**Product**
A six-axis collaborative robot arm for the table top, with a gripper and a code reader at its tool.

**Who needs it and why**
- Small workshops and labs order it from our catalogue to load machines and move samples.
- They have no robot cell, and no specialist on site.

**Performance**
- Payload: 5 kg, gripper and reader included, with its centre up to 100 mm ahead of the tool face
- Reach: 850 mm from the base axis to the tool face
- Every axis: 180°/s, and a full turn either way (±360°)
- Repeatability: ±0.1 mm
- Gripper: holds round parts 90 to 95 mm across, up to 1 kg, from outside; 6 bar air is available
- Reader: reads bar codes ahead of the tool

**Size and mass**
- Arm without gripper and reader: 20 kg at most, so that two people can place it
- Foot: within a 165 mm circle

**Safety**
- Works beside people after a risk assessment (ISO 10218-1)
- If power fails at rest, every axis holds, and the tool face sinks 40 mm at most
- Each axis can be freed by hand without power

**Environment and service**
- Indoors, IP54
- A joint can be exchanged at the customer's site with hand tools

**Must fit**
- Table: four M8 bolts on a 132 mm circle, two 8 mm dowels on a 120 mm circle
- Tools: ISO 9409-1-50-4-M6, with an eight-pin M8 socket beside it
- Supply: one 8.5 mm cable from a separate control box, with 48 V and a serial bus; about 200 W in normal work

**Volume**
- 700 arms a year

Processes and suppliers are open.

# The design

**What the shoulder has to hold**

The shoulder is the hardest axis. With the arm straight out, the payload's centre lies 1.02 m away: 5 kg x 9.81 x 1.02 m = 50 N m. I estimate 9.6 kg of arm beyond the shoulder, centred at 0.59 m, which adds 56 N m. With an allowance for leads and hoses I plan on 118 N m held, 125 N m rated and 150 N m peak. The elbow carries less than half of that. The base, on a level table, only accelerates.

At wrist 1 the payload's centre is 0.205 m off the axis: 10 N m, and 11.4 N m with the wrist's own weight. I rate the wrists at 14 N m, with 28 N m peak.

**Two joint sizes, used three times each**

Six joints of one size would be simplest. But a large joint weighs about 2.5 kg more than a small one, and three of them at about 0.85 m would add 62 N m to the shoulder. That makes 180 N m, which the same joint can't hold. Six different joints would be lightest, but would split 4,200 joints a year into six designs. Two sizes give 2,100 of each: Ø116 for base, shoulder and elbow, Ø75 for the wrist.

The links are 425 and 392.3 mm. With the tool facing down, its face reaches √(912² + 109.2²) = 919 mm from the base axis. The forearm runs beside the upper arm, so the elbow folds far, but wrist 2 hangs back toward the upper arm and meets it near 165°.

**Gear and motor**

A planetary gear with 3 arcminutes of play would let the tool wander 0.8 mm at full reach. I take hat-type strain wave units, 101:1, sizes 25 and 14, with a crossed roller bearing inside. At 180°/s the motor turns at 3,030 rpm. A moment of 150 N m loads the large unit's Ø90 race with about 150,000 / (π x 45²) = 24 N per mm, to be confirmed with its supplier.

The large motor needs 125 / (101 x 0.78) = 1.59 N m. On a rotor of Ø57 x 20 that is 15.6 kPa of shear in the air gap, where a closed motor bears about 16 for long. A stack 2 mm shorter would need 17.3. The small one gives 0.2 N m from Ø28 x 11, at 14.8 kPa.

**A brake that catches instead of rubbing**

A friction brake for 1.6 N m needs a strong magnet that stays on all day. Instead, a sprung pin rises into the path of a three-armed star on the motor shaft. A small solenoid pushes it 2.4 mm clear and holds it with 1.2 W. The joint moves at most 120° / 101 = 1.2° before an arm meets the pin.

A rigid star would break something at full speed, so it sits in a slipping clutch: a greased 400 N wave washer on a 17 mm mean radius gives 2 x 0.12 x 400 x 0.017 = 1.6 N m. The held arm asks 118 / 101 = 1.17. I estimate that a stop at speed puts 207 N m on the large gear, which bears 284, and 39 on the small one, which bears 54.

The spring gives only 0.3 N at rest, because the solenoid's 0.8 N fall to 0.8 / 1.275² = 0.49 N with its copper at 90 °C.

**Joining the modules from the side**

Screws along the axis can't be reached once gear and motor fill the joint. A clamp ring would stand outside the barrel. So the output flange has keyholes: the screws stand ready in the next link, their heads pass through, and an 11° twist (14° on the wrist) brings them to the slots' ends. A 3 mm spanner tightens them through a gap of 4 or 3.5 mm. A PTFE ring and a rubber ring then close it.

Ten M4 at about 3 kN hold 10 x 3,000 x 0.15 x 0.049 = 220 N m. Against 207 that is thin. Eight M3 hold about 61 against 39. If a coupling slipped, its screws could reach the keyholes and the arm fall, so each one has a lock: a long M3 goes in from the side, through the hole for the gear's grease, and ends in the flange's spigot. Of class 12.9, it bears about 0.6 x 1,200 x 4.5 = 3,240 N across. Even with every other screw loose, that is 142 N m on the large spigot's 44 mm, against 118 held, and 86 on the small one's 26.5. A stop at speed, with its 207, would then shear the large lock, unless the other screws still hold 207 - 142 = 65. That they keep this much clamp after many stops isn't shown: it has to be tested before release, and a second lock added if they don't.

**Housings, tubes and covers**

The housings are A356-T6, gravity die cast: 2,100 of each size suit a metal mould, and milling a hollow T from solid would cut most of it away. The castings have 2° draft and 1 mm of stock on the main machined seats. The elbow bend is cast on a core.

The upper tube is 6061, Ø84 x 3. Stress is low (150,000 / 14,900 = 10 MPa), so stiffness decides: at 118 N m its 280 mm turn by under 0.8 mrad. A Ø60 tube of the same wall would turn 2.9 times as far. The forearm is Ø73 x 2.5. Both tubes are turned, and bonded and pinned over 22 mm spigots. At 150 N m of twist the upper bond sees 0.7 MPa.

The output, upper arm and forearm flanges are turned from 7075, the tool flange from 6061. The PP caps are injection moulded with 2 mm walls and 1° draft, and sit on foam that takes up the scatter of the cast rim.

**Finding the position**

One motor turn moves the tool 57 mm at full reach, so ±0.1 mm needs about 570 steps a turn. A magnet ring of 64 poles on the motor shaft gives 32 periods, and its head must divide each by 18. The optical disc on the output has 3,800 lines in a large joint. That is too coarse for this, but its coded track tells the joint's angle after a 2° move.

**Wires through the middle**

Each joint has its own drive board, so only four wires run along the arm: two for 48 V and two for the bus. At each joint they pass through its side port and through a steel tube on its axis. In a large joint a full turn twists them over 110 mm and takes up less than 1 mm of their length. An aluminium plate carries the board's heat to the housing.

**Gripper and reader**

A bought pneumatic gripper gives 125 N a jaw. Two pins on one finger and one on the other, each in a rubber sleeve, centre round parts from 85 to 96 mm across. Their contact forces add up to 270 N, so friction of 0.15 holds 40 N along the pins. The reader hangs on a bent bracket clamped behind the gripper's spacer.

**Assembly and service**

Each module is built on the bench: stator, rear bearing, gear and shaft, brake and rotor, output flange with wire tube, cooling plate, board, encoder. The arm then grows from base plate to tool flange, with each coupling locked as soon as it is tight, and is plugged in and closed joint by joint. Wrists 2 and 3 are joined on the bench, since no driver reaches the last cap on the folded arm. For service, the cap comes off, the plugs are pulled, the rings slide aside, the lock screw comes out and the coupling twists open.

**Check against the brief**

- Payload 5 kg: not shown yet. The 125 N m rated cover the 118 held, but the large motor has only 3% in hand on a rule of thumb, so a shoulder needs a heat run. Gears of these two sizes are usually allowed 108 and 11 N m on average, less than the 118 and 11.4 held at full stretch, so moves at full stretch must stay a small part of the work. How small has to be worked out for loading machines and moving samples, and stronger gears chosen if that work asks more.
- Reach 850 mm: met, 919 mm.
- 180°/s: to be tested under load; the motors must reach 3,030 rpm.
- ±360°: met at the base and the three wrist axes, with the arm opened out and, for wrist 2, the reader turned away from it. With the gripper's hoses on, these turns are still to be tested, and so is how many of them the wires in the tubes outlast. Missed at the shoulder, where the table stops the arm, and at the elbow, which meets the arm near ±165°. Full turns at these two need an arm of another layout, since even on a pedestal the elbow would strike the column: do you need them?
- ±0.1 mm: to be tested.
- Round parts of 90 to 95 mm and 1 kg: met by calculation, 40 N against 10 N. The gripper's supplier must confirm that a jaw bears the grip at the pins' tips, 125 N x 77 mm = 9.6 N m. Heavy parts hanging along bare pins would slip when moved fast, so each pin has a rubber sleeve glued on, whose grip must be tested. It is 1 mm thick, which still lets in 98 - 2 = 96 mm. The arm has no valve or hoses for the gripper, so a kit in the box brings them, to be strapped on outside: two 4 mm hoses with a tee, a valve with two coils, which stays as it is when the power fails, and a pilot-operated check valve, which replaces the fitting of the closing port and traps the air if the supply or a hose fails. The check valve must be of a kind with a button that lets this air out by hand, to free a caught finger. The valve needs two outputs at the control box. Outside, hoses limit the wrist's turns: their slack for full turns, their snagging and how long the trapped air holds a part must be tested.
- Bar codes: to be tested. The tool socket has no serial line, so the reader must send its code through a digital input.
- Arm under 20 kg: met, 17.8 kg. Gripper and reader add about 1.8 kg, which leaves 3.2 kg of payload.
- Foot within 165 mm: met, Ø149 over the cable's grommet.
- Work beside people: missed as yet. Contact is sensed by motor current alone. A second, independent channel must watch force and speed and halt the arm, and cut the 48 V only if that fails, since without power the arm sinks onto whoever it touched. Its sensors, its processor and its own way to halt the arm have to be worked out, and then tested.
- Every axis holds: met by calculation, 1.6 against 1.17 N m at a large motor and 0.27 against 0.11 at a small one.
- Sinking under 40 mm: missed at full load. Before the pins catch, all axes together give up to (0.94 + 0.52 + 0.13 + 0.08 m) x 0.0207 = 35 mm. The falling arm then slips further in the clutches before it stands: the shoulder alone gains up to 118 x 0.0207 = 2.4 J, and takes 2.4 / (207 - 118) = 0.027 rad to stop, or about 25 mm more. The motor windings must be shorted until the pins have caught, so that the arm creeps down instead of falling. The switches for this must close without power and bear the current of a motor shorted at full speed, which has to be worked out. How far it then sinks, and whether the pins catch at full speed, must be tested.
- Freed by hand: missed, since the button is under the cap, which must come off first. On the folded arm, wrist 3's cap can't be reached until another joint is opened. Each cap needs a sealed button that a finger can press, on the folded arm too. Its seal, its travel of 2.4 mm, a guard against chance presses and the way in to wrist 3 have to be worked out.
- IP54: to be tested. The rubber ring only wipes where the joint turns.
- Joint exchange: to be tested. Hand tools are enough. The leads in the base plate and the tool flange can only be unplugged once the parts are lifted apart, so they are cut 80 mm longer than the model draws them. In the tool flange one turn along the wall takes up 2 x π x 22 = 138 mm, and the base plate has more room. Wrists 2 and 3 come off as a pair.
- Table, tool face, socket and supply cable: met. The base plate has four M8 bolts on Ø132 and two 8 mm dowel holes on Ø120, the tool face four M6 on Ø50 round a Ø31.5 recess, with an eight-pin M8 socket beside it, and one 8.5 mm cable brings 48 V and the bus.
- 200 W: to be tested.
- 700 a year: the processes suit it; not costed.

The model that follows doesn't have the shorting switches for the windings, the cap buttons and the second channel yet. We can't release it before they are in.

design.py (build123d, millimetres) builds the pieces and their assembly, and ends with product, the parts list, where each made piece names the folder of its shop programs. Its other words: bodies: what moves as one, the first standing still; joins: how the copies of a body hold; joints: a tree, each at 0 in the pose drawn; after: joints that move first; holds_by: the pair that keeps a setting, or hand, or load; stops: copies that meet at the end of a range; couples: gears, screws, belts and cables; springs: their two ends; cables: drawn only; order: each copy with the way it comes from, and how far; show: about six seconds of the product at work; stands: false if it is held, hung or bolted down; mounted: what a wall, door or bench holds; yearly: how many are made in a year; spec: the ratings, loads, sizes and flows of such a product; drives: what moves each axis; tools: tool points with their payload; unit: two parts of one bought reducer or screw. Part 1 of 3:

FILE: design.py
import math
from functools import cache
from types import SimpleNamespace

from build123d import *


SHOULDER_HEIGHT, UPPER_ARM, ELBOW_STEP, FOREARM, TOOL_FACE = 89.2, 425, 117.5, 392.3, 82.3
BASE_TURN, ELBOW_FOLD, WRIST_DIP, WRIST_SWING, TOOL_ROLL = 4, 17, 5, -4.5, -8.5
RATIO = 101

# The two joint sizes. A joint's z runs from its output to its cap, and its port looks along +x.
LARGE = SimpleNamespace(
    name="Large", r=58, mouth=-59, face=-66, flange_t=3, port=66, rim=37.5,
    cap_top=63, cap_tilt=10, cap_crown=700, cap_edge=13, post_r=50, posts=(45, 135, 225, 315),
    screw=4, screw_r=49, screw_step=30, screw_len=12, thread=10, twist=11, spigot_r=44, ring_r=56,
    # Size 25 hat-type strain wave unit
    gear_r=55, gear_face=-58, gear_step=-47, gear_back=-24, gear_screw_r=51, gear_screws=12, gear_screw_len=30,
    spline_r=42.5, teeth_r=32.5, roller_r=45, out_screw_r=38.5, out_screws=16, out_screw_len=25, out_screw_seat=-66, out_thread=8, grease_r=29,
    o_rings={"rim": (92, 1.5), "face": (67, 1.3)},
    # Motor, shafts and brake
    web=-20.5, trough=-11, stator_r=40, stator_bore_r=29, stack_low=-16, stack_top=4, poles=20, rotor_bore_r=22, bearing=(20, 32, 7), rear_bearing=(15, 24, 5),
    shaft_d=23, wave_seat_d=22, hub_seat_d=19.5, shaft_bore=16.5, tube_d=16, tube_bore=12, star_seat_d=30, clip_groove_d=28.6,
    collar_r=23, star_r=19, wave_t=0.8, wave_free=2.4, wave_newtons=400, clutch_shim=(30, 42), clip=(1.5, 3.5), arm=(3.5, 1.25, 6),
    magnet_seat_d=28, magnet_r=20, pin_r=45, pin_at=90, pin_bridge=13, tower_r=4, window=(45.5, 12, 24),
    # Encoders, board and wires
    disc_r=32, hub_r=11.5, shim=(20, 28), head_at=270, sensor_at=180, set_screw_at=213, flat=46, plug_x=40, riser_x=50.5, pad=(24, 16, 44),
    data_y=(-27.5, -22), power_y=(-5.5, 6.5), power_pitch=6, motor_y=21, motor_plug=(3, 5.7, 7), power_d=2.2, phase_d=1.8,
    signal_plugs={"Brake": (45, 112), "Sensor": (38, 200), "Signal": (37, 302)}, risers=((-0.5, 5.5), (-10, -8.5), (9, 11.5, 14)))
SMALL = SimpleNamespace(
    name="Small", r=37.5, mouth=-41.5, face=-48.5, flange_t=3.5, port=46.2, rim=25.7,
    cap_top=57.5, cap_tilt=0, cap_crown=300, cap_edge=11, post_r=30.3, posts=(60, 180, 300),
    screw=3, screw_r=30.5, screw_step=36, screw_len=10, thread=7.5, twist=14, spigot_r=26.5, ring_r=35.8,
    # Size 14 hat-type strain wave unit
    gear_r=35, gear_face=-42, gear_step=-33, gear_back=-18.5, gear_screw_r=32, gear_screws=8, gear_screw_len=20,
    spline_r=25, teeth_r=18.3, roller_r=27.5, out_screw_r=22, out_screws=8, out_screw_len=20, out_screw_seat=-48, out_thread=7, grease_r=15,
    o_rings={"rim": (57, 1), "face": (38, 0.7)},
    # Motor, shafts and brake
    web=-14.5, trough=-8, stator_r=24, stator_bore_r=14.5, stack_low=-10, stack_top=1, poles=14, rotor_bore_r=10.5, bearing=(12, 21, 5), rear_bearing=(8, 16, 5),
    shaft_d=14.5, wave_seat_d=13.5, hub_seat_d=11.5, shaft_bore=9, tube_d=8.5, tube_bore=6, star_seat_d=18, clip_groove_d=17,
    collar_r=12, star_r=12, wave_t=0.4, wave_free=2.1, wave_newtons=110, clutch_shim=(18, 25), clip=(1.2, 2.4), arm=(2, 1, 4),
    magnet_seat_d=16, magnet_r=14, pin_r=27.5, pin_at=120, pin_bridge=9, tower_r=3.6, window=(28, 9, 22),
    # Encoders, board and wires
    disc_r=18, hub_r=7.5, shim=(13, 19), head_at=240, sensor_at=165, set_screw_at=157, flat=27.5, plug_x=23.5, riser_x=31, pad=(14.5, 8, 30),
    data_y=(-17, -10.5), power_y=(-2.5, 6.5), power_pitch=3.96, motor_y=15.7, motor_plug=(3, 2.54, 6), power_d=1.6, phase_d=1.3,
    signal_plugs={"Brake": (29, 143), "Sensor": (24, 192), "Signal": (22.5, 286)}, risers=((2, 5.5), (-9.5, -8), (7.5, 9, 10.5)))

# Common to both sizes
RIM_SLOPE, RIM_WALL, CAST_WALL, CAST_DRAFT, CAST_STOCK, RIB_T = 22, 2.4, 3.2, 2, 1, 3
CAP_WALL, CAP_DRAFT, LIP_DROP, LIP_HEIGHT, LIP_OUT, CAP_RECESS_D, CAP_FLOOR = 2, 1, 2, 5, 1.7, 7.4, 2
CAP_RELIEF, CAP_PAD, CAP_RIB = 0.5, (139, 26, 35), (178.5, 3, 44)  # on a small cap's wall: from an angle, through an angle, up to a height
GASKET_T, GASKET_W, GASKET_SQUEEZE, RING_STRETCH, RING_SQUEEZE = 3, 3.1, 1, 0.9, 0.5
CAP_SEAT = (GASKET_T - GASKET_SQUEEZE) / math.cos(math.radians(RIM_SLOPE))  # over the rim, along the axis
SPIGOT_LEN, PILOT_H, GREASE_BACK, DOWEL_D, DOWEL_LEN, DOWEL_IN = 5, 1.5, 3, 3, 8, 5
LEAD_IN, PLAY, REGISTER_PLAY, PRESS, PTFE_PRESS, SEAT, SLIP, GLUE = 0.5, 0.04, 0.1, 0.04, 0.1, 0.01, 0.02, 0.06  # the fits are on the diameter
DECK, STATOR_LEAD_IN, END_TURNS, END_FLOAT, SHAFT_TOP, ROTOR_HUB_TOP, TOWER_THREAD, TOWER_WALL = 2, 0.8, 3.5, 0.3, 5, 16.3, 7.5, 3
GREASE_WAY_D, CHUCK_ROOM_D, BOSS_GAP = 3.2, 13.4, 1
LOCK_LEN, LOCK_THREAD = {"Large": 20, "Small": 16}, 6  # the lock screws of the twist-lock couplings
O_RING_DEPTH, O_RING_WIDTH = 0.78, 1.35  # of the groove, in cords
STAR_Z, STAR_T, STAR_TEETH, WAVE_GAP, WAVES, MAGNET_Z = 8.5, 1.5, 3, 1.5, 3, 13.8
PIN_D, PIN_HEAD_D, PIN_HEAD_H, PIN_LEN, PIN_TOP, PIN_STROKE, SPRING_Z, SPRING_D, SPRING_WIRE = 4, 8, 2.5, 14, 10.5, 2.4, -15, 3.6, 0.3
PIN_FILLET, PIN_CHAMFER, SOLENOID_D, SOLENOID_H, PLUNGER_D = 0.6, 0.5, 11, 15, 2.5
PIN_BUSH_D, PIN_BUSH_LEN, PIN_BUSH_TOP = 7, 16, 4.5  # DIN 179, in the large joints
WIRE_GUARD_LEG, WIRE_GUARD_T, WIRE_GUARD_LEN, WIRE_GUARD_SCREW_IN, WIRE_GUARD_SCREWS_APART = 10, 1.5, 34, 6, 18
PLATE_Z, PLATE_T, PLATE_GAP, SPACER_H, BOARD_T, POST_H, POST_AF, COVER_T, SHORT_POST, LONG_POST = 17, 4, 3.5, 3, 1.6, 13, 5.5, 1, 6, 18
PLATE_PILOT, PLATE_SHOULDER, SHOULDER_W = 1, 0.8, 1.2
PLATE_TOP, TOWER_TOP, TUBE_BEARING_Z = PLATE_Z + PLATE_T, PLATE_Z + PLATE_PILOT, PLATE_Z + PLATE_SHOULDER
BOARD_Z = PLATE_TOP + SPACER_H
BOARD_TOP = BOARD_Z + BOARD_T
COVER_Z = BOARD_TOP + POST_H
HUB_NOSE, SHIM_T, DISC_Z, DISC_T, SET_SCREW_Z, TUBE_TOP, TUBE_SEAT, BUSH_WALL = 0.5, 0.5, 32.3, 0.5, 28.8, 41, 4.5, 0.5
HEAD_W, HEAD_H, BRACKET_D, BRACKET_H, HEAD_SCREW_OUT, HEAD_SCREWS_APART = 22, 9, 8, 7, 6, 16
SENSOR_W, SENSOR_D, SENSOR_H, SENSOR_SCREWS_APART, LEAD_SLEEVE_D, LEAD_HOLE = 16, 6, 4.5, 11, 2.8, 5.5  # the plug passes the hole end on
SOCKET_H, PLUG_TOP, DATA_PITCH, DATA_D, SIGNAL_D = 3, 14, 2.54, 1.1, 1.2
# No two plugs of different voltage on one board are alike. Ways, pitch, depth, height of the socket and of the plug
SIGNAL_PLUGS = {"Brake": (2, 2, 4, 1.5, 5), "Sensor": (8, 1.5, 3.5, 1.5, 5), "Signal": (5, 1.5, 3.5, 1.5, 5)}
POWER_PLUG, DATA_PLUG, OUTLET_Y = (2, SMALL.power_pitch, 7), (2, DATA_PITCH, 3.5), -15
SPADES = {"Spade": 6.3, "Narrow spade": 4.8}  # 48 V and 0 V: the narrow lug doesn't go on the wide tab
CAP_POST, LONG_CAP_POST = (SHORT_POST, 6, 4), (LONG_POST, 6, 7)  # height, stud, depth of thread
STUD_LEN, STUD_IN, CAP_SCREW_LEN, GREASE_SCREW_LEN, GREASE_WASHER = 20, 6, 5, 12, 0.5

BASE_R, BASE_T, BASE_FLOOR, BOLT_R, BOLT_D, BOLT_SEAT, BASE_DOWEL_R, BASE_DOWEL_D = 73.5, 16.5, 4, 66, 8.5, 9, 60, 8
NOTCH_IN, NOTCH_HALF, NOTCH_FLARE, NOTCH_R = 58.5, 14, 37, 5.5
BASE_TOP, BOLT_LEN = SHOULDER_HEIGHT + LARGE.face, 20
TABLE = BOLT_LEN - BOLT_SEAT  # the height of the mounting face: the bolts' tips, inside the table, are the lowest point
CABLE_D, CABLE_Z, GROMMET_D, GROMMET_SEAT, CLAMP_X, TERMINAL_X, CLAMP_SCREWS_APART, CLAMP_BITE = 8.5, 8.5, 11, 72.5, 35, 21, 18, 1
EARTH_AT, EARTH_LUG_T, EARTH_LUG_LEN = (21, 28), 0.8, 10

# Tubes and elbow bend
UPPER_R, UPPER_WALL, UPPER_FLANGE_T, UPPER_SPIGOT, UPPER_FILLET, UPPER_COLLAR = 42, 3, 4, 3, 2, 6.5
UPPER_LEN = UPPER_ARM - 2 * (LARGE.port + UPPER_COLLAR)
LAP, LAP_STOCK, BOND, SPIGOT_WALL, TUBE_PIN_IN, TUBE_PIN_LEN, TUBE_PIN_HOLE = 22, 0.3, 0.05, 4, 6, 6, 3.1  # the bonded joints
FORE_R, FORE_WALL, FORE_COLLAR = 36.5, 2.5, 2.5
BEND_FACE, BEND_END, BEND_WALL, BEND_RING, BEND_SWELL = ELBOW_STEP + LARGE.face, 65.5, 4, 14, 9
FORE_LEN = FOREARM - BEND_END - SMALL.port - (SMALL.mouth - SMALL.face) - FORE_COLLAR

# Tool flange: ISO 9409-1-50-4-M6
TOOL_BOSS_R, TOOL_BOSS_H, TOOL_RECESS_D, TOOL_SCREW_R, TOOL_DOWEL_D, TOOL_THREAD = 31.5, 6.5, 31.5, 25, 6, 9
TOOL_LEN = TOOL_FACE + SMALL.face
TOOL_RECESS_H, VENT_HEAD = 8, 1.2  # a pilot of the standard's 6 stands clear of the vent
TOOL_SEAM_Z, TOOL_SEAM_W, TOOL_SEAM_DEPTH = -6.5, 0.4, 0.3
TOOL_LEDGE, TOOL_FLOOR, TOOL_FLOOR_R, TOOL_PLUG_Z, TOOL_BOARD_R, TOOL_BOARD_SCREW_R, TOOL_BOARD_SCREWS, VENT_D = -17.5, -20, 19, -11.5, 25.5, 22.5, (0, 90, 270), 6

# Power, data and the lead to the tool's socket, as (angle, plug)
TOOL_PLUG_R, TOOL_PLUGS = 14, {"Tool power": (90, (2, 2.5, 4, 1.5, 5)), "Signal": (270, SIGNAL_PLUGS["Signal"]), "Tool lead": (180, SIGNAL_PLUGS["Sensor"])}

# Gripper, from the tool face: x to the right, y up, z forward
READER_SHEET, READER_TWIST, READER_HALF, READER_DROP, ROOF_END = 2.5, 5, 37, 70.5, 97
SPARE_HOLES_APART = 50
GUARD_T, GUARD_FROM, GUARD_TO, GUARD_HALF, CORNER_R = 1.5, 20, 91, 36, 5
READER_W, READER_H, READER_FROM, READER_TO, READER_SCREW_X, READER_SCREW_Z = 62, 28, 26, 94, 20, (33, 80)
SPACER_TOP, SPACER_SCREW_SEAT, SPACER_BORE = 41.5, 9, 24
FACE_T, FACE_HALF, FACE_END_HALF, FACE_TAPER, FACE_LEG, FACE_BEND_R, FACE_HOLE_X, FACE_HOLE_D, COUNTERSINK_D = 3, 31.5, 27, (-115, -95), 11, 4, -57, 9, 9.1
BODY_X, BODY_Z, BODY_HALF, BODY_SHOULDER, BODY_SCREW = (-128, -58), (11, SPACER_TOP), 39, (-104, -88), (20, 20)
JAW_X, JAW_Y, JAW_HALF, JAW_STROKE, JAW_SCREW_Y = -55, (10, 32), 6, 6, (17, 27)
FINGER_Z, FINGER_Y, FINGER_ROOT, FINGER_ENDS = (19, 37), (37, 53), 10, (15, -8)
HEEL_T, HEEL_OUT = 5, 1.5  # where a finger lies on its jaw it is wider
PEG_D, PEG_TIP, PEG_X, PEG_Y, PEG_APART = 12, 105, -18, 46, 50
PEG_SPIGOT, PEG_BORE, PEG_SEAT = (6, 4), 4.3, 42  # the bore is the fine clearance of ISO 273 for M4
COAT_T, COAT_LEN = 1, 59
TOOL_DOWEL_LEN, TOOL_DOWEL_IN, DOWEL_SLOT_TRAVEL, DOWEL_SLOT_DEPTH = 12, 5, 2, 5
FITTING_X, FITTING_Y = -112, 17
SHEET_SCREWS = {"Reader screw": (4, 8, 1.8), "Body screw": (5, 12, 3.5)}  # thread, length, grams
SLEEVE_D, SLEEVE_LEN, SLEEVE_SEAT, JAW_THREAD = 6, 5, 3, 11.5

PITCH = {2: 0.4, 2.5: 0.45, 3: 0.5, 4: 0.7, 5: 0.8, 6: 1, 8: 1.25}
CLEARANCE = {2: 2.4, 2.5: 2.9, 3: 3.4, 4: 4.5, 5: 5.5, 6: 6.6}
HEAD_D = {2: 3.8, 2.5: 4.5, 3: 5.5, 4: 7, 5: 8.5, 6: 10, 8: 13}
HEXAGON = {3: (5.5, 2, 7, 0.5), 4: (7, 2.8, 9, 0.8)}  # across flats, head, washer and its thickness
LOCK_WASHER = {4: (8, 0.5), 5: (10, 0.6)}  # serrated, DIN 6907: across and thick
UP = (Align.CENTER, Align.CENTER, Align.MIN)
DOWN = (Align.CENTER, Align.CENTER, Align.MAX)


def tan(degrees):
    return math.tan(math.radians(degrees))


def polar(r, degrees, z=0):
    """A place on a circle about z, with its x pointing outward."""
    return Rot(0, 0, degrees) * Pos(r, 0, z)


def around(r, count, start=0, z=0):
    return [polar(r, start + 360 / count * k, z) for k in range(count)]


def outline(points, plane=Plane.XY, rounds=()):
    """A closed outline; rounds: (corner, radius)."""
    with BuildSketch(plane) as sketch:
        with BuildLine():
            Polyline(*points, close=True)
        make_face()
        for corner, radius in rounds:
            fillet(sketch.vertices().sort_by_distance((*points[corner], 0))[0], radius)
    return sketch.sketch


def section(*points, rounds=()):
    """Half of a round piece's section, as (radius, z)."""
    return outline(points, Plane.XZ, rounds)


def sleeve(inner, outer, low, high):
    return section((inner, low), (outer, low), (outer, high), (inner, high))


def rim_plane(s, lift=0):
    """The slanted plane of a housing's rim, highest over the port."""
    return Plane((0, 0, s.rim + lift), x_dir=(1, 0, tan(RIM_SLOPE)), z_dir=(-tan(RIM_SLOPE), 0, 1))


def rim_ellipse(s, r, lift):
    with BuildSketch(rim_plane(s, lift)) as sketch:
        Ellipse(r * math.hypot(1, tan(RIM_SLOPE)), r)
    return sketch.sketch


@cache
def drilled(d, depth):
    """A blind hole down from z = 0, with the drill's point."""
    with BuildPart() as hole:
        revolve(section((0, 0), (d / 2, 0), (d / 2, -depth), (0, -depth - d / 2 / tan(59))), Axis.Z)
    return hole.part


def tap_drill(d):
    return round(d - PITCH[d], 2)


def drill_depth(d, thread):
    return thread + 2 * PITCH[d]


@cache
def tapped(d, thread):
    """A blind thread down from z = 0, over its tapping hole."""
    with BuildPart() as hole:
        Cylinder(d / 2, thread, align=DOWN)
        add(drilled(tap_drill(d), drill_depth(d, thread)))
    return hole.part


def coupling_angles(s):
    """Five screws on each side of a large port and four on a small one; the dowel stands at 0 and the grease screw at 180."""
    return [a for a in range(0, 360, s.screw_step) if a % 180]


def coupling_places(s, z=0):
    return [polar(s.screw_r, a, z) for a in coupling_angles(s)]


def port_face(s):
    return Pos(s.port, 0, 0) * Rot(0, 90, 0)


def grease_place(s):
    """The seat of the grease screw, from a coupling's face."""
    return Pos(-s.r + 0.3, 0, -GREASE_BACK) * Rot(0, -90, 0)


@cache
def coupling_cuts(size):
    """What is machined into every face that takes an output flange: register, threads, guide dowel and grease hole."""
    s = SIZES[size]
    with BuildPart() as cuts:
        revolve(section((0, 0), (s.spigot_r + LEAD_IN, 0), (s.spigot_r, -LEAD_IN), (s.spigot_r, -SPIGOT_LEN - 0.5), (0, -SPIGOT_LEN - 0.5)), Axis.Z)
        with Locations(*coupling_places(s)):
            add(tapped(s.screw, s.thread))
        with Locations((s.screw_r, 0)):
            add(drilled(DOWEL_D - 0.02, DOWEL_IN))
        with Locations(grease_place(s)):
            Cylinder(3, 4, align=UP)
            Cylinder(CLEARANCE[3] / 2, s.r - s.spigot_r - LOCK_THREAD, align=DOWN)
            Cylinder(1.5, s.r - s.spigot_r + 1, align=DOWN)  # the thread lies next to the register
    return cuts.part


SIZES = {"Large": LARGE, "Small": SMALL}


# Housings


def tee_section(s, degrees):
    """The cut through barrel and port at one y, with the blends above and below the port."""
    sin, cos = math.sin(math.radians(degrees)), math.cos(math.radians(degrees))
    c, swell = s.r * cos, 0.45 * s.r * sin**2 * (0.35 + cos)
    along, above, below = s.port - s.r - 1 + swell, 1 + 0.9 * swell * abs(sin), s.face * -1 - s.r - 6.5 + swell
    low, high, end = s.mouth - 4, s.r + 8, s.port + 4
    with BuildSketch(Plane.XZ.offset(s.r * sin)) as sketch:
        with BuildLine():
            Polyline((c, c + above), (c, high), (-c, high), (-c, low), (c, low), (c, -c - below))
            Bezier((c, -c - below), (c, -c), (c + along, -c))
            Polyline((c + along, -c), (end, -c), (end, c), (c + along, c))
            Bezier((c + along, c), (c, c), (c, c + above))
        make_face()
    return sketch.sketch


def tower_crown(s):
    """Where the rim is lower than the cooling plate, the tower stands up out of it, inside the cap."""
    with BuildPart() as crown:
        with Locations((0, 0, DECK)):
            Cone(s.post_r + TOWER_WALL + 20 * tan(CAST_DRAFT) / 2, s.post_r + TOWER_WALL, 20, align=UP)
    return crown.part


@cache
def housing_skin(size):
    s = SIZES[size]
    with BuildPart() as skin:
        loft([tee_section(s, degrees) for degrees in range(-88, 89, 8)])
        split(bisect_by=rim_plane(s), keep=Keep.BOTTOM)
        split(bisect_by=Plane.XY.offset(s.mouth - CAST_STOCK), keep=Keep.TOP)
        split(bisect_by=Plane.YZ.offset(s.port + CAST_STOCK), keep=Keep.BOTTOM)
        add(tower_crown(s))
    return skin.part


@cache
def gear_room(size):
    """The hollow that is cast from the output end."""
    s, draft = SIZES[size], tan(CAST_DRAFT)
    wide, low, floor, hole = s.gear_r - CAST_STOCK, s.mouth - 5, s.gear_back - CAST_STOCK, s.bearing[1] / 2 - 3.5
    with BuildPart() as room:
        revolve(section((0, low), (wide + 4 * draft, low), (wide - (floor - low - 4) * draft, floor), (hole, floor), (hole - 12 * draft, floor + 12), (0, floor + 12), rounds=[(2, 2)]), Axis.Z)
    return room.part


def bearing_boss_top(s):
    return s.gear_back + s.bearing[2] + 2


@cache
def motor_room(size):
    """The hollow that is cast from the cap's end: a trough round the stator's sleeve, bridged at the brake and at the towers that carry the cooling plate."""
    s, draft = SIZES[size], tan(CAST_DRAFT)
    wide, high, seat, boss, back = s.r - CAST_WALL, s.r + 8, s.stator_r - CAST_STOCK, s.bearing[1] / 2 + 3, s.stator_r + 3
    with BuildPart() as room:
        revolve(section((0, high), (wide + 5 * draft / 2, high), (wide - (high - s.trough - 5) * draft / 2, s.trough), (back + (DECK - s.trough) * draft, s.trough), (back, DECK), (seat, DECK),
                        (seat - (DECK - s.web) * draft, s.web), (boss + 0.5, s.web), (boss, bearing_boss_top(s)), (0, bearing_boss_top(s)), rounds=[(2, 2), (3, 2), (6, 1.5), (7, 1.5)]), Axis.Z)
        for angle, width in (*[(a, 2 * s.tower_r + 1.5) for a in s.posts], (s.pin_at, s.pin_bridge)):
            with BuildSketch(Plane(polar(back + 9, angle, DECK))) as bridge:
                Rectangle(20, width)
            extrude(bridge.sketch, s.trough - DECK - 1, taper=-CAST_DRAFT, mode=Mode.SUBTRACT)
        for angle in s.posts:
            with BuildSketch(Plane(polar(s.post_r + 5, angle, TOWER_TOP + CAST_STOCK))) as tower:
                SlotCenterToCenter(10, 2 * s.tower_r)
            extrude(tower.sketch, DECK - TOWER_TOP - CAST_STOCK - 1, taper=-CAST_DRAFT, mode=Mode.SUBTRACT)
    return room.part


@cache
def port_room(size):
    """The ribbed hollow in the port, and the window through which the wires reach the board with their plugs on."""
    s, (start, half, top) = SIZES[size], SIZES[size].window
    wide, rib_top = s.spigot_r - CAST_STOCK, -SPIGOT_LEN - 1.5
    with BuildPart() as room:
        with Locations(port_face(s) * Pos(0, 0, 5) * Rot(0, 0, 180)):
            Cone(wide - (s.port - 10) * tan(CAST_DRAFT), wide + 4 * tan(CAST_DRAFT), s.port - 6, align=DOWN)
        Cylinder(s.r, 2 * s.r, rotation=(0, 0, 180), mode=Mode.SUBTRACT)
        fillet(room.faces().filter_by(GeomType.CYLINDER).edges(), 2)
        for angle in (50, 90, 130, 230, 270, 310):
            with BuildSketch(Plane(port_face(s) * polar(wide * 0.8, angle, rib_top))) as rib:
                Rectangle(wide * 0.8, RIB_T)
            extrude(rib.sketch, -s.r / 2, taper=-CAST_DRAFT, mode=Mode.SUBTRACT)
        with BuildSketch(Plane.YZ.offset(start)) as window:
            with Locations((0, (top - 5) / 2)):
                RectangleRounded(2 * half, top + 5, 4)
        extrude(window.sketch, s.port - start - 0.5, taper=-CAST_DRAFT)
    return room.part


@cache
def housing_casting(size):
    with BuildPart() as casting:
        add(housing_skin(size))
        for room in (gear_room(size), motor_room(size), port_room(size)):
            add(room, mode=Mode.SUBTRACT)
    return casting.part


def gear_screw_places(s, z):
    return around(s.gear_screw_r, s.gear_screws, 180 / s.gear_screws, z)


def gear_thread(s):
    return s.gear_screw_len - (s.gear_back - s.gear_step) + 1.5


def ring_seat_depth(s):
    """As deep as the slide ring is long: it is parked there while the spanner works."""
    return s.mouth - s.face - s.flange_t + 1.5


def gear_seat(s):
    """The bores of the output end: slide ring, gear unit and rear bearing."""
    seat, ring_top = (s.bearing[1] + SLIP) / 2, s.mouth + ring_seat_depth(s)
    return [(s.ring_r + LEAD_IN, s.mouth), (s.ring_r, s.mouth + LEAD_IN), (s.ring_r, ring_top), (s.gear_r + LEAD_IN, ring_top), (s.gear_r, ring_top + LEAD_IN), (s.gear_r, s.gear_back), (seat + LEAD_IN, s.gear_back), (seat, s.gear_back + LEAD_IN),
            (seat, s.gear_back + s.bearing[2]), (seat - 2, s.gear_back + s.bearing[2]), (seat - 2, bearing_boss_top(s) + 0.5)]


def pilot_r(s):
    return s.post_r - TOWER_WALL


def motor_seat(s):
    """The bores of the cap's end: stator, register of the cooling plate on the towers' tips, and rim."""
    mouth, floor, rim = s.stator_r + STATOR_LEAD_IN, PLATE_Z - 0.5, s.r - RIM_WALL
    return [(s.stator_r, s.stack_low), (s.stator_r, DECK - STATOR_LEAD_IN), (mouth, DECK), (mouth, floor), (pilot_r(s), floor), (pilot_r(s), TOWER_TOP), (rim, TOWER_TOP), (rim, s.r + 8)]


def pin_holes(s):
    """For the brake pin and its spring, and for a large joint's bush, as (diameter, depth)."""
    return [(PIN_D, DECK - SPRING_Z)] + [(PIN_BUSH_D, DECK - PIN_BUSH_TOP + PIN_BUSH_LEN)] * (s is LARGE)


def chuck_rooms(s):
    """Where a large housing's rim stands high over a tower, its wall is relieved for the chucks of drill and tap."""
    return [polar(s.post_r, a, TOWER_TOP) for a in s.posts if s is LARGE and not 90 < a < 270]


def housing(s):
    with BuildPart() as part:
        add(housing_casting(s.name))
        split(bisect_by=Plane.YZ.offset(s.port), keep=Keep.BOTTOM)
        split(bisect_by=Plane.XY.offset(s.mouth), keep=Keep.TOP)
        revolve(section((0, s.mouth), *gear_seat(s), (0, bearing_boss_top(s) + 0.5)), Axis.Z, mode=Mode.SUBTRACT)
        revolve(section((s.stator_bore_r, s.stack_low), *motor_seat(s), (s.stator_bore_r, s.r + 8)), Axis.Z, mode=Mode.SUBTRACT)
        with Locations(*[place * Rot(180, 0, 0) for place in gear_screw_places(s, s.gear_back)]):
            add(tapped(s.screw, gear_thread(s)), mode=Mode.SUBTRACT)
        with Locations(*[polar(s.post_r, a, TOWER_TOP) for a in s.posts]):
            add(tapped(3, TOWER_THREAD), mode=Mode.SUBTRACT)
        for place in chuck_rooms(s):
            with Locations(place):
                Cylinder(CHUCK_ROOM_D / 2, s.r, align=UP, mode=Mode.SUBTRACT)
        with Locations(polar(s.pin_r, s.pin_at, DECK)):
            for d, depth in pin_holes(s):
                add(drilled(d, depth), mode=Mode.SUBTRACT)
        with Locations(port_face(s)):
            add(coupling_cuts(s.name), mode=Mode.SUBTRACT)
    return part.part


def make_large_housing():
    return housing(LARGE)


def make_small_housing():
    return housing(SMALL)


# Caps


def post_height(s, angle):
    """A large cap rises toward the port, and its posts are longer there."""
    return LONG_POST if s.cap_tilt and not 90 < angle < 270 else SHORT_POST


def post_top(s, angle):
    return COVER_Z + COVER_T + post_height(s, angle)


def cap_dome(s, inset):
    """The cap's drafted wall and crowned top, or the room inside them."""
    r, foot = s.r - inset, s.rim - s.r * tan(RIM_SLOPE)
    with BuildPart() as dome:
        revolve(section((0, foot - 10), (r + 10 * tan(CAP_DRAFT), foot - 10), (r - 80 * tan(CAP_DRAFT), foot + 80), (0, foot + 80)), Axis.Z)
        with Locations(Pos(0, 0, s.cap_top) * Rot(0, -s.cap_tilt, 0) * Pos(0, 0, -s.cap_crown) * Rot(0, 90, 0)):
            Sphere(s.cap_crown - inset, mode=Mode.INTERSECT)
        fillet(dome.faces().sort_by(Axis.Z)[-1].edges(), s.cap_edge - inset)
    return dome.part


def cap_recess(s, angle, grow):
    """The notch round a cap screw, open to the outside; grown by the wall it is the boss under it."""
    with BuildPart() as recess:
        with BuildSketch(Plane(polar(s.post_r + 7, angle, post_top(s, angle) + CAP_FLOOR - grow))):
            SlotCenterToCenter(14, CAP_RECESS_D + 2 * grow)
        extrude(amount=20, taper=-3)
    return recess.part


@cache
def cap_outside(size):
    s = SIZES[size]
    with BuildPart() as outside:
        add(cap_dome(s, 0))
        for start, sweep, top in (CAP_PAD, CAP_RIB) if s is SMALL else ():
            foot, face = s.rim - s.r * tan(RIM_SLOPE), s.r + CAP_RELIEF
            revolve(outline([(s.r - 1.5, foot), (face, foot), (face - (top - foot) * tan(CAP_DRAFT), top), (s.r - 1.5, top + 1)], Plane.XZ.rotated((0, 0, start))), Axis.Z, sweep)
        loft([rim_ellipse(s, r, lift - LIP_DROP) for r, lift in ((s.r + LIP_OUT + 0.03, -1), (s.r + LIP_OUT - 0.15, LIP_HEIGHT), (s.r - 3, LIP_HEIGHT + 2))], ruled=True)
        split(bisect_by=rim_plane(s, -LIP_DROP), keep=Keep.TOP)
        for angle in s.posts:
            add(cap_recess(s, angle, 0), mode=Mode.SUBTRACT)
    return outside.part


@cache
def cap_inside(size):
    s = SIZES[size]
    with BuildPart() as inside:
        add(cap_dome(s, CAP_WALL))
        for angle in s.posts:
            add(cap_recess(s, angle, CAP_FLOOR), mode=Mode.SUBTRACT)
        loft([rim_ellipse(s, s.r + 0.3, -LIP_DROP - 1), rim_ellipse(s, s.r + 0.2, CAP_SEAT)])
        for angle in s.posts:
            with Locations(polar(s.post_r, angle, post_top(s, angle) - 1)):
                Cylinder(CLEARANCE[3] / 2, CAP_FLOOR + 1, align=UP)
    return inside.part


def cap(s):
    with BuildPart() as part:
        add(cap_outside(s.name))
        add(cap_inside(s.name), mode=Mode.SUBTRACT)
    return part.part


def make_large_cap():
    return cap(LARGE)


def make_small_cap():
    return cap(SMALL)


def gasket_ellipses(s):
    """The half axes of its outside and of its hole."""
    long = (s.r - 0.1) * math.hypot(1, tan(RIM_SLOPE)) - 0.2
    return (long, s.r - 0.1), (long - GASKET_W, s.r - 0.1 - GASKET_W)


def gasket(s):
    """Closed-cell foam, squeezed by a third: it takes up the scatter of the cast rim and hardly loads the cap."""
    outside, hole = gasket_ellipses(s)
    with BuildPart() as part:
        with BuildSketch():
            Ellipse(*outside)
            Ellipse(*hole, mode=Mode.SUBTRACT)
        extrude(amount=GASKET_T)
    return part.part


def make_large_gasket():
    return gasket(LARGE)


def make_small_gasket():
    return gasket(SMALL)


# Output flange and its rings


def keyhole_d(s):
    return HEXAGON[s.screw][2] + 0.4


def twist_slots(s):
    """The keyholes for the coupling screws, and the guide groove for the dowel."""
    with BuildSketch(Plane.XY.offset(s.face)) as slots:
        for angle, width in [(a, CLEARANCE[s.screw]) for a in coupling_angles(s)] + [(0, DOWEL_D + 0.1)]:
            with BuildLine(mode=Mode.PRIVATE) as path:
                CenterArc((0, 0), s.screw_r, angle, s.twist)
            SlotArc(path.line.edge(), width)
        with Locations(*[polar(s.screw_r, a + s.twist) for a in coupling_angles(s)]):
            Circle(keyhole_d(s) / 2)
    return slots.sketch


def coupling_side(s):
    """Spigot and rim of a flange, from the spigot's end outward and up."""
    spigot, end, top = s.spigot_r - REGISTER_PLAY / 2, s.face - SPIGOT_LEN, s.face + s.flange_t
    return [(spigot - 0.3, end), (spigot, end + 0.3), (spigot, s.face), (s.r - 0.3, s.face), (s.r, s.face + 0.3), (s.r, top)]


def front_bearing_z(s):
    return s.gear_face + PILOT_H - s.bearing[2]


def tube_foot(s):
    return front_bearing_z(s) - 1 - TUBE_SEAT


def output_flange_outside(s):
    pilot, top = s.teeth_r - PLAY / 2, s.gear_face + PILOT_H
    return coupling_side(s) + [(s.spline_r, s.face + s.flange_t), (s.spline_r, s.gear_face), (pilot, s.gear_face), (pilot, top - LEAD_IN), (pilot - LEAD_IN, top)]


def output_flange_bore(s):
    """From the gear's side: the seat in which the front bearing floats, relief, seat of the wire tube, and the way for the wires."""
    seat, top, floor, tube, way, end = (s.bearing[1] + SLIP) / 2, s.gear_face + PILOT_H, front_bearing_z(s), s.rear_bearing[0] / 2, s.tube_bore / 2 + BUSH_WALL, s.face - SPIGOT_LEN
    return [(seat + LEAD_IN, top), (seat, top - LEAD_IN), (seat, floor - END_FLOAT), (seat - 2, floor - END_FLOAT), (seat - 2, floor - 1), (tube + 0.3, floor - 1), (tube, floor - 1.3), (tube, tube_foot(s)), (way, tube_foot(s)), (way, end)]


def out_screw_places(s, z):
    return around(s.out_screw_r, s.out_screws, 180 / s.out_screws, z)


def counterbore_d(d):
    return HEAD_D[d] + 0.5


def grease_way(s):
    """Two holes that lead the grease from the coupling to the gear, as (place, depth). The first also takes the tip of the lock screw."""
    z, top = s.face - GREASE_BACK, s.gear_face + PILOT_H
    return [(Pos(-s.spigot_r, 0, z) * Rot(0, -90, 0), s.spigot_r - s.grease_r), (Pos(-s.grease_r, 0, top), top - z)]


def output_flange(s):
    with BuildPart() as part:
        revolve(section(*output_flange_outside(s), *output_flange_bore(s)), Axis.Z)
        extrude(twist_slots(s), s.flange_t, mode=Mode.SUBTRACT)
        with Locations(*out_screw_places(s, s.out_screw_seat)):
            Cylinder(CLEARANCE[s.screw] / 2, s.gear_face - s.out_screw_seat, align=UP, mode=Mode.SUBTRACT)
            Cylinder(counterbore_d(s.screw) / 2, 8, align=DOWN, mode=Mode.SUBTRACT)
        for place, depth in grease_way(s):
            with Locations(place):
                add(drilled(GREASE_WAY_D, depth), mode=Mode.SUBTRACT)
    return part.part


def make_large_output_flange():
    return output_flange(LARGE)


def make_small_output_flange():
    return output_flange(SMALL)


def ring(inner, outer, low, high):
    with BuildPart() as part:
        revolve(sleeve(inner, outer, low, high), Axis.Z)
    return part.part


def slide_ring_sizes(s):
    """Inner and outer radius, foot and top."""
    return s.ring_r - 1.5, s.ring_r + PTFE_PRESS / 2, s.face + s.flange_t + 0.1, s.mouth + 1.5


def slide_ring(s):
    inner, outer, low, high = slide_ring_sizes(s)
    with BuildPart() as part:
        revolve(section((inner, low), (outer, low), (outer, high - LEAD_IN), (outer - LEAD_IN, high), (inner, high)), Axis.Z)
    return part.part


def make_large_slide_ring():
    return slide_ring(LARGE)


def make_small_slide_ring():
    return slide_ring(SMALL)


def flat_ring(s, inner, squeeze=0):
    """Cut from rubber tube, and stretched into the gap. Where the gap's sides turn against each other it only wipes."""
    return ring(inner, s.r, s.face + s.flange_t - squeeze / 2, s.mouth + squeeze / 2)


def make_large_flat_ring():
    return flat_ring(LARGE, LARGE.ring_r - RING_STRETCH)


def make_small_flat_ring():
    return flat_ring(SMALL, SMALL.ring_r - RING_STRETCH)


def make_forearm_ring():
    return flat_ring(SMALL, SMALL.screw_r + HEXAGON[3][2] / 2, RING_SQUEEZE)


# Strain wave unit: six parts, its teeth and rollers not drawn


def roller_race(s, gap):
    """The line between the rings of the crossed roller bearing."""
    r, middle = s.roller_r + gap, (s.gear_step + s.gear_back) / 2 - 1.5
    return [(r, s.gear_step), (r, middle - 1.5), (r + 1.5, middle), (r, middle + 1.5), (r, s.gear_back - 4)]


def roller_outer_ring(s):
    with BuildPart() as part:
        revolve(section(*roller_race(s, 0.05), (s.roller_r + 0.05, s.gear_back - 2.5), (s.gear_r - PLAY / 2, s.gear_back - 2.5), (s.gear_r - PLAY / 2, s.gear_step)), Axis.Z)
        with Locations(*gear_screw_places(s, s.gear_step)):
            Hole(CLEARANCE[s.screw] / 2)
    return part.part


def inner_ring_threads(s):
    return [place * Rot(180, 0, 0) for place in out_screw_places(s, s.gear_step)]


def roller_inner_ring(s):
    """The flange's screws pass through the circular spline and draw all three together."""
    with BuildPart() as part:
        revolve(section(*roller_race(s, 0), (s.teeth_r + 0.5, s.gear_back - 4), (s.teeth_r + 0.5, s.gear_step)), Axis.Z)
        with Locations(*inner_ring_threads(s)):
            Cylinder(s.screw / 2, s.out_thread, align=DOWN, mode=Mode.SUBTRACT)
    return part.part


def o_ring_seat(s, where):
    """Mean radius, cord, and the z of the groove's mouth and floor: in the flexspline's rim, or in the circular spline's face."""
    (bore, cord), (mouth, inward) = s.o_rings[where], (s.gear_back, -1) if where == "rim" else (s.gear_face, 1)
    return (bore + cord) / 2, cord, mouth, mouth + inward * O_RING_DEPTH * cord


def o_ring_groove(s, where):
    r, cord, *ends = o_ring_seat(s, where)
    return sleeve(r - O_RING_WIDTH * cord / 2, r + O_RING_WIDTH * cord / 2, *sorted(ends))


def o_ring_place(s, where):
    return Pos(0, 0, sum(o_ring_seat(s, where)[2:]) / 2)


def o_ring(bore, cord):
    with BuildPart() as part:
        Torus((bore + cord) / 2, cord / 2)
    return part.part


def flexspline(s):
    outer, inner, back, edge = s.teeth_r - 0.1, s.teeth_r - 1, s.gear_back, s.gear_r - PLAY / 2
    with BuildPart() as part:
        revolve(section((inner, s.gear_face + 2), (outer, s.gear_face + 2), (outer, back - 1.6), (s.roller_r + 0.05, back - 1.6), (s.roller_r + 0.05, back - 2.5), (edge, back - 2.5),
                        (edge, back - LEAD_IN), (edge - LEAD_IN, back), (s.roller_r, back), (s.roller_r, back - 0.8), (inner, back - 0.8)), Axis.Z)
        revolve(o_ring_groove(s, "rim"), Axis.Z, mode=Mode.SUBTRACT)
        with Locations(*gear_screw_places(s, back)):
            Hole(CLEARANCE[s.screw] / 2)
    return part.part


def circular_spline(s):
    with BuildPart() as part:
        revolve(sleeve(s.teeth_r, s.spline_r, s.gear_face, s.gear_step), Axis.Z)
        revolve(o_ring_groove(s, "face"), Axis.Z, mode=Mode.SUBTRACT)
        with Locations(*out_screw_places(s, s.gear_face)):
            Hole(CLEARANCE[s.screw] / 2)
    return part.part


def wave_generator(s):
    low, high, bore, outer = s.gear_face + 2, s.gear_step, s.wave_seat_d / 2, s.teeth_r - 1.05
    with BuildPart() as part:
        revolve(section((bore, low), (bore + 2, low), (bore + 3, low + 1), (outer, low + 1), (outer, high), (bore, high)), Axis.Z)
    return part.part


def output_seal(s):
    """The unit's own lip seal, which keeps the grease in and water out."""
    bore, face, tip = s.spline_r - 0.6, s.gear_step, s.roller_r + 1.3
    with BuildPart() as part:
        revolve(section((bore, face - 5), (bore + 3, face - 5), (bore + 3, face - 2.6), (bore + 1.8, face - 2.2), (tip, face - 0.5), (tip - 0.4, face + 0.1), (bore, face - 1.8)), Axis.Z)
    return part.part


# Motor, shafts and brake


def stator(s):
    bore, outer, low = s.stator_bore_r, s.stator_r - GLUE / 2, s.stack_low
    with BuildPart() as part:
        revolve(sleeve(bore, outer, low, s.stack_top), Axis.Z)
        revolve(section((bore + 1, low - END_TURNS), (outer - 2.5, low - END_TURNS), (outer - 2.5, s.stack_top + END_TURNS), (bore + 1, s.stack_top + END_TURNS), rounds=[(k, 2) for k in range(4)]), Axis.Z)
    return part.part


def rotor(s):
    outer = s.stator_bore_r - 0.5
    with BuildPart() as part:
        revolve(sleeve(s.rotor_bore_r, outer, s.stack_low, s.stack_top), Axis.Z)
        with Locations(*around(outer, s.poles, z=s.stack_low)):
            Box(2, 1, s.stack_top - s.stack_low, align=UP, mode=Mode.SUBTRACT)  # gaps between the magnets
    return part.part


def motor_shaft_steps(s):
    """(diameter, from, to): front journal, wave generator, body, rear journal, rotor hub."""
    ends = [front_bearing_z(s), s.gear_face + PILOT_H, s.gear_step, s.gear_back, s.gear_back + s.bearing[2], SHAFT_TOP]
    return list(zip((s.bearing[0] + SEAT, s.wave_seat_d + PRESS, s.shaft_d, s.bearing[0] + SEAT, s.hub_seat_d + PRESS), ends, ends[1:]))


def stepped(steps, lead=0.3):
    """The outline of a stepped shaft, with a lead-in on both ends."""
    points = [(d / 2, z) for d, low, high in steps for z in (low, high)]
    (r0, z0), (r1, z1) = points[0], points[-1]
    return [(r0 - lead, z0), (r0, z0 + lead), *points[1:-1], (r1, z1 - lead), (r1 - lead, z1)]


def hollow_shaft(points, bore):
    with BuildPart() as part:
        revolve(section(*points, (bore / 2, points[-1][1]), (bore / 2, points[0][1])), Axis.Z)
    return part.part


def make_large_motor_shaft():
    return hollow_shaft(stepped(motor_shaft_steps(LARGE)), LARGE.shaft_bore)


def make_small_motor_shaft():
    return hollow_shaft(stepped(motor_shaft_steps(SMALL)), SMALL.shaft_bore)


def wire_tube_steps(s):
    seat = s.rear_bearing[0]
    return [(seat + PRESS, tube_foot(s), tube_foot(s) + TUBE_SEAT + 0.5), (s.tube_d, tube_foot(s) + TUBE_SEAT + 0.5, TUBE_BEARING_Z), (seat - SEAT, TUBE_BEARING_Z, TUBE_TOP)]


def make_large_wire_tube():
    return hollow_shaft(stepped(wire_tube_steps(LARGE)), LARGE.tube_bore)


def make_small_wire_tube():
    return hollow_shaft(stepped(wire_tube_steps(SMALL)), SMALL.tube_bore)


def rotor_hub_steps(s):
    """Nose on the bearing, rotor seat, collar, seat of the brake star and of the encoder's magnet. A large rotor reaches past its seat, round the bearing's boss."""
    ends = [s.gear_back + s.bearing[2], max(s.stack_low, bearing_boss_top(s) + BOSS_GAP), s.stack_top, STAR_Z - WAVE_GAP, MAGNET_Z, ROTOR_HUB_TOP]
    return list(zip((s.shaft_d, 2 * s.rotor_bore_r - GLUE, 2 * s.collar_r, s.star_seat_d - 0.2, s.magnet_seat_d - GLUE), ends, ends[1:]))


CLIP_Z = STAR_Z + STAR_T + SHIM_T


def clip_groove(s):
    return CLIP_Z - 0.1, CLIP_Z + s.clip[0]


def rotor_hub(s):
    points, bore = stepped(rotor_hub_steps(s)), s.hub_seat_d / 2
    with BuildPart() as part:
        revolve(section(*points, (bore, ROTOR_HUB_TOP), (bore, points[0][1] + 0.3), (bore + 0.3, points[0][1])), Axis.Z)
        revolve(sleeve(s.clip_groove_d / 2, s.star_seat_d, *clip_groove(s)), Axis.Z, mode=Mode.SUBTRACT)
    return part.part


def make_large_rotor_hub():
    return rotor_hub(LARGE)


def make_small_rotor_hub():
    return rotor_hub(SMALL)


def brake_star(s):
    """Light, with long arms that spring. At full speed it strikes the pin with 0.25 J and 580 N (large) or 0.04 J and 260 N (small)."""
    tip, root, (half, tip_half, blend) = s.pin_r - PLUNGER_D / 2 - 1.1, s.star_r, s.arm
    with BuildPart() as part:
        with BuildSketch() as star:
            Circle(root)
            with PolarLocations(0, STAR_TEETH):
                Polygon((root - 2, -half), (tip, -tip_half), (tip, tip_half), (root - 2, half), align=None)
            fillet([v for v in star.vertices() if abs(math.hypot(v.X, v.Y) - root) < 0.01], blend)
            Circle(s.star_seat_d / 2, mode=Mode.SUBTRACT)
        extrude(amount=STAR_T)
    return part.part


def make_large_brake_star():
    return brake_star(LARGE)


def make_small_brake_star():
    return brake_star(SMALL)


def wave_washer(s):
    """With MoS2 grease on both faces (friction 0.12) the star slips at 1.6 N m (large) or 0.27 N m (small).
    The loaded arm asks 1.17 or 0.11 at the motor; a stop puts 207 or 39 N m on the gear, which bears 284 or 54."""
    rise = (WAVE_GAP + 0.3 - s.wave_t) / 2
    with BuildPart() as part:
        with BuildLine(mode=Mode.PRIVATE) as rims:
            for r in (s.star_seat_d / 2, s.star_r):
                Spline([polar(r, a, STAR_Z - WAVE_GAP - 0.15 + rise * (1 - math.cos(math.radians(WAVES * a)))).position for a in range(0, 360, 15)], periodic=True)
        add(Solid.extrude(Face.make_surface_from_curves(*rims.edges()), (0, 0, s.wave_t)))
    return part.part


def clutch_shim(s):
    """Chosen in steps of 0.1 until the star slips within a tenth of its torque."""
    return ring(s.clutch_shim[0] / 2, s.clutch_shim[1] / 2, CLIP_Z - SHIM_T, CLIP_Z)


def circlip(s):
    t, width = s.clip
    with BuildPart() as part:
        revolve(sleeve(s.clip_groove_d / 2, s.clip_groove_d / 2 + width, CLIP_Z, CLIP_Z + t), Axis.Z, 345)
    return part.part


def brake_pin_outline():
    """An arm that only grazes the head runs over its chamfer, and the pin has a whole gap in which to rise for the next."""
    stem = (PIN_D - 0.05) / 2
    return [(stem - 0.3, -PIN_LEN - PIN_HEAD_H), (stem, -PIN_LEN - PIN_HEAD_H + 0.3), (stem, -PIN_HEAD_H), (PIN_HEAD_D / 2, -PIN_HEAD_H), (PIN_HEAD_D / 2, -PIN_CHAMFER), (PIN_HEAD_D / 2 - PIN_CHAMFER, 0)]


def make_brake_pin():
    with BuildPart() as part:
        revolve(section((0, -PIN_LEN - PIN_HEAD_H), *brake_pin_outline(), (0, 0), rounds=[(3, PIN_FILLET)]), Axis.Z)
    return part.part


SPRING_FITTED, SPRING_FREE = PIN_TOP - PIN_HEAD_H - PIN_LEN - SPRING_Z, 10.7  # 0.3 N on the pin, and 0.73 N when the solenoid holds it down

def make_pin_bush():
    """Hardened, and pressed down on its shoulder; it guides the pin to just under its head."""
    bore, outer, low = (PIN_D + SLIP) / 2, (PIN_BUSH_D + SLIP) / 2, PIN_BUSH_TOP - PIN_BUSH_LEN
    with BuildPart() as part:
        revolve(section((bore, low), (outer - 0.3, low), (outer, low + 0.3), (outer, PIN_BUSH_TOP), (bore + 0.3, PIN_BUSH_TOP), (bore, PIN_BUSH_TOP - 0.3)), Axis.Z)
    return part.part


def make_brake_spring():
    return ring(SPRING_D / 2 - SPRING_WIRE, SPRING_D / 2, 0, SPRING_FITTED)


def make_solenoid():
    """Stands on z = 0, with its M6 nose below."""
    way = PLUNGER_D / 2 + 0.05
    with BuildPart() as part:
        revolve(section((way, -PLATE_T), (3, -PLATE_T), (3, 0), (SOLENOID_D / 2, 0), (SOLENOID_D / 2, SOLENOID_H), (way, SOLENOID_H), (way, 12), (3.5, 12), (3.5, 7 - PIN_STROKE), (way, 7 - PIN_STROKE)), Axis.Z)
    return part.part


def make_solenoid_plunger():
    """Its upper end is the button that frees the brake by hand."""
    with BuildPart() as part:
        revolve(sleeve(0, PLUNGER_D / 2, PIN_TOP - PLATE_TOP, SOLENOID_H + 6), Axis.Z)
        revolve(sleeve(0, 3.4, 7, 12), Axis.Z)
    return part.part


# Plates, board and encoders


def sensor_place(s, z=0):
    return polar(s.magnet_r + 0.5 + SENSOR_D / 2, s.sensor_at, z)


def head_place(s, z=0):
    return polar(s.disc_r + HEAD_SCREW_OUT, s.head_at, z)


def pair(place, apart):
    return [place * Pos(0, side * apart / 2, 0) for side in (-1, 1)]


def plate_blank(s):
    """Round, with a flat at the port, past which the wires rise."""
    with BuildSketch() as blank:
        Circle(s.r - PLATE_GAP)
        split(bisect_by=Plane.YZ.offset(s.flat), keep=Keep.BOTTOM)
        fillet(blank.vertices(), 3)
    return blank.sketch


def wire_guard_screw_places(place):
    return pair(place * Pos(WIRE_GUARD_SCREW_IN, 0, WIRE_GUARD_T), WIRE_GUARD_SCREWS_APART)


def make_wire_guard():
    """An angle under the cooling plate's flat, which keeps the wires off the brake star."""
    leg, t = WIRE_GUARD_LEG, WIRE_GUARD_T
    with BuildPart() as part:
        extrude(outline([(0, 0), (leg, 0), (leg, t), (t, t), (t, leg), (0, leg)], Plane.XZ), WIRE_GUARD_LEN / 2, both=True)
        with Locations(*wire_guard_screw_places(Pos())):
            Hole(CLEARANCE[2.5] / 2, t)
    return part.part


def cooling_plate_holes(s):
    """(place, diameter, whether it is a thread)"""
    guard = pair(Pos(s.flat - WIRE_GUARD_SCREW_IN, 0), WIRE_GUARD_SCREWS_APART)
    return ([(polar(s.post_r, a), CLEARANCE[3], False) for a in s.posts] + [(polar(s.pin_r, s.pin_at), 6, True), (sensor_place(s), LEAD_HOLE, False)]
            + [(p, CLEARANCE[2], False) for p in pair(sensor_place(s), SENSOR_SCREWS_APART)] + [(p, 2.5, True) for p in pair(head_place(s), HEAD_SCREWS_APART) + guard])


def cooling_plate(s):
    """Its pilot stands between the towers' tips, and the wire tube's bearing is pressed down on a shoulder."""
    seat, pilot = (s.rear_bearing[1] - SEAT) / 2, pilot_r(s) - PLAY / 2
    with BuildPart() as part:
        extrude(plate_blank(s), PLATE_T)
        revolve(section((pilot - 0.3, 0), (pilot, 0.3), (pilot, PLATE_PILOT), (s.r, PLATE_PILOT), (s.r, 0)), Axis.Z, mode=Mode.SUBTRACT)
        revolve(section((0, 0), (seat - SHOULDER_W, 0), (seat - SHOULDER_W, PLATE_SHOULDER), (seat, PLATE_SHOULDER), (seat, PLATE_T - 0.3), (seat + 0.3, PLATE_T), (0, PLATE_T)), Axis.Z, mode=Mode.SUBTRACT)
        for place, d, _ in cooling_plate_holes(s):
            with Locations(place):
                Hole(d / 2)
    return part.part


def make_large_cooling_plate():
    return cooling_plate(LARGE)


def make_small_cooling_plate():
    return cooling_plate(SMALL)


def drive_board(s):
    with BuildPart() as part:
        with BuildSketch():
            add(plate_blank(s))
            Circle(s.hub_r + 1, mode=Mode.SUBTRACT)
            with Locations(polar(s.pin_r + 10, s.pin_at)):
                SlotCenterToCenter(20, SOLENOID_D + 1, mode=Mode.SUBTRACT)
            with Locations(head_place(s) * Pos(15 - BRACKET_D / 2 - 0.5, 0)):
                RectangleRounded(30, HEAD_W + 1.5, 1, mode=Mode.SUBTRACT)
            with Locations(*[polar(s.post_r, a) for a in s.posts]):
                Circle(1.6, mode=Mode.SUBTRACT)
            with Locations(sensor_place(s)):
                Circle(LEAD_HOLE / 2, mode=Mode.SUBTRACT)
        extrude(amount=BOARD_T)
    return part.part


def make_large_drive_board():
    return drive_board(LARGE)


def make_small_drive_board():
    return drive_board(SMALL)


def cover_plate(s):
    """A disc over the encoder, cut back at the read head, with an ear to each post."""
    with BuildPart() as part:
        with BuildSketch() as cover:
            Circle(s.post_r - 3)
            for angle in s.posts:
                with Locations(polar(s.post_r - 5, angle)):
                    SlotCenterToCenter(10, 7)
            with Locations((s.plug_x - 4.5 + 15, 0)):
                Rectangle(30, 2 * s.motor_y + 3 * s.motor_plug[1] + 3, mode=Mode.SUBTRACT)
            with Locations(head_place(s) * Pos(15 - BRACKET_D / 2, 0)):
                RectangleRounded(30, HEAD_W + 2, 2, mode=Mode.SUBTRACT)
            with Locations(polar(s.pin_r + 5, s.pin_at)):
                SlotCenterToCenter(10, 7, mode=Mode.SUBTRACT)
            Circle(s.rear_bearing[0] / 2 + 3, mode=Mode.SUBTRACT)
            with Locations(*[polar(s.post_r, a) for a in s.posts]):
                Circle(1.6, mode=Mode.SUBTRACT)
        extrude(amount=COVER_T)
    return part.part


def make_large_cover_plate():
    return cover_plate(LARGE)


def make_small_cover_plate():
    return cover_plate(SMALL)


def encoder_hub_steps(s):
    """Nose on the bearing's inner ring, body, flange under the shim, and seat of the disc."""
    low, shoulder = TUBE_BEARING_Z + s.rear_bearing[2], DISC_Z - SHIM_T
    ends = [low, low + HUB_NOSE, shoulder - 1.3, shoulder, DISC_Z + 2]
    return list(zip((s.rear_bearing[0] + 2.4, 2 * s.hub_r, 2 * s.hub_r + 6, s.shim[0] - GLUE), ends, ends[1:]))


def set_screw_place(s):
    return polar(s.rear_bearing[0] / 2 - SEAT / 2 + 4, 0, SET_SCREW_Z) * Rot(0, 90, 0)


def encoder_hub(s):
    with BuildPart() as part:
        add(hollow_shaft(stepped(encoder_hub_steps(s)), s.rear_bearing[0] + 0.02))
        with Locations(Pos(0, 0, SET_SCREW_Z) * Rot(0, 90, 0)):
            Cylinder(1.5, s.hub_r, align=UP, mode=Mode.SUBTRACT)
    return part.part


def make_large_encoder_hub():
    return encoder_hub(LARGE)


def make_small_encoder_hub():
    return encoder_hub(SMALL)


def make_head_bracket():
    with BuildPart() as part:
        Box(BRACKET_D, HEAD_W, BRACKET_H, align=UP)
        with Locations(*pair(Pos(), HEAD_SCREWS_APART)):
            Hole(CLEARANCE[2.5] / 2)
    return part.part


def make_read_head():
    """A fork over the edge of the disc."""
    nose, back, slot = -HEAD_SCREW_OUT - 3, BRACKET_D / 2 + 0.5, DISC_Z + DISC_T / 2 - PLATE_TOP - BRACKET_H
    with BuildPart() as part:
        extrude(outline([(nose, -5), (-BRACKET_D / 2 + 1, -HEAD_W / 2), (back, -HEAD_W / 2), (back, HEAD_W / 2), (-BRACKET_D / 2 + 1, HEAD_W / 2), (nose, 5)]), HEAD_H)
        with Locations((nose, 0, slot)):
            Box(7.5, HEAD_W, 1.8, mode=Mode.SUBTRACT)
        with Locations(*pair(Pos(), HEAD_SCREWS_APART)):
            Hole(CLEARANCE[2.5] / 2)
    return part.part


def make_motor_sensor():
    """Hangs under the cooling plate, beside the magnet ring."""
    with BuildPart() as part:
        Box(SENSOR_D, SENSOR_W, SENSOR_H, align=DOWN)
        Cylinder(LEAD_SLEEVE_D / 2, PLATE_T + 0.5, align=UP)  # the lead's sleeve, through the plate
        with Locations(*pair(Pos(), SENSOR_SCREWS_APART)):
            Hole(1)
    return part.part


def encoder_magnet(s):
    return ring(s.magnet_seat_d / 2, s.magnet_r, MAGNET_Z, ROTOR_HUB_TOP)


def encoder_disc(s):
    return ring(s.shim[0] / 2, s.disc_r, DISC_Z, DISC_Z + DISC_T)


def shim(s):
    """Chosen to set the disc in the middle of the read head's slot."""
    return ring(s.shim[0] / 2, s.shim[1] / 2, DISC_Z - SHIM_T, DISC_Z)


def post(height, stud, thread):
    with BuildPart() as part:
        with BuildSketch():
            RegularPolygon(POST_AF / 2, 6, major_radius=False, rotation=30)
        extrude(amount=height)
        if stud:
            Cylinder(1.5, stud, align=DOWN)
        with Locations((0, 0, height)):
            Hole(1.5, thread)
    return part.part


def gap_pad(s):
    with BuildPart() as part:
        Box(*s.pad[1:], SPACER_H + 0.3, align=UP)
    return part.part


def wire_grommet(s):
    bore, outer = s.tube_bore / 2, s.rear_bearing[0] / 2
    with BuildPart() as part:
        revolve(section((bore, TUBE_TOP), (outer - 0.1, TUBE_TOP), (outer - 0.1, TUBE_TOP - 3), (outer + 1.2, TUBE_TOP - 3), (outer + 1.2, TUBE_TOP + 1), (bore, TUBE_TOP + 1), rounds=[(4, 0.8), (5, 0.5)]), Axis.Z)
    return part.part
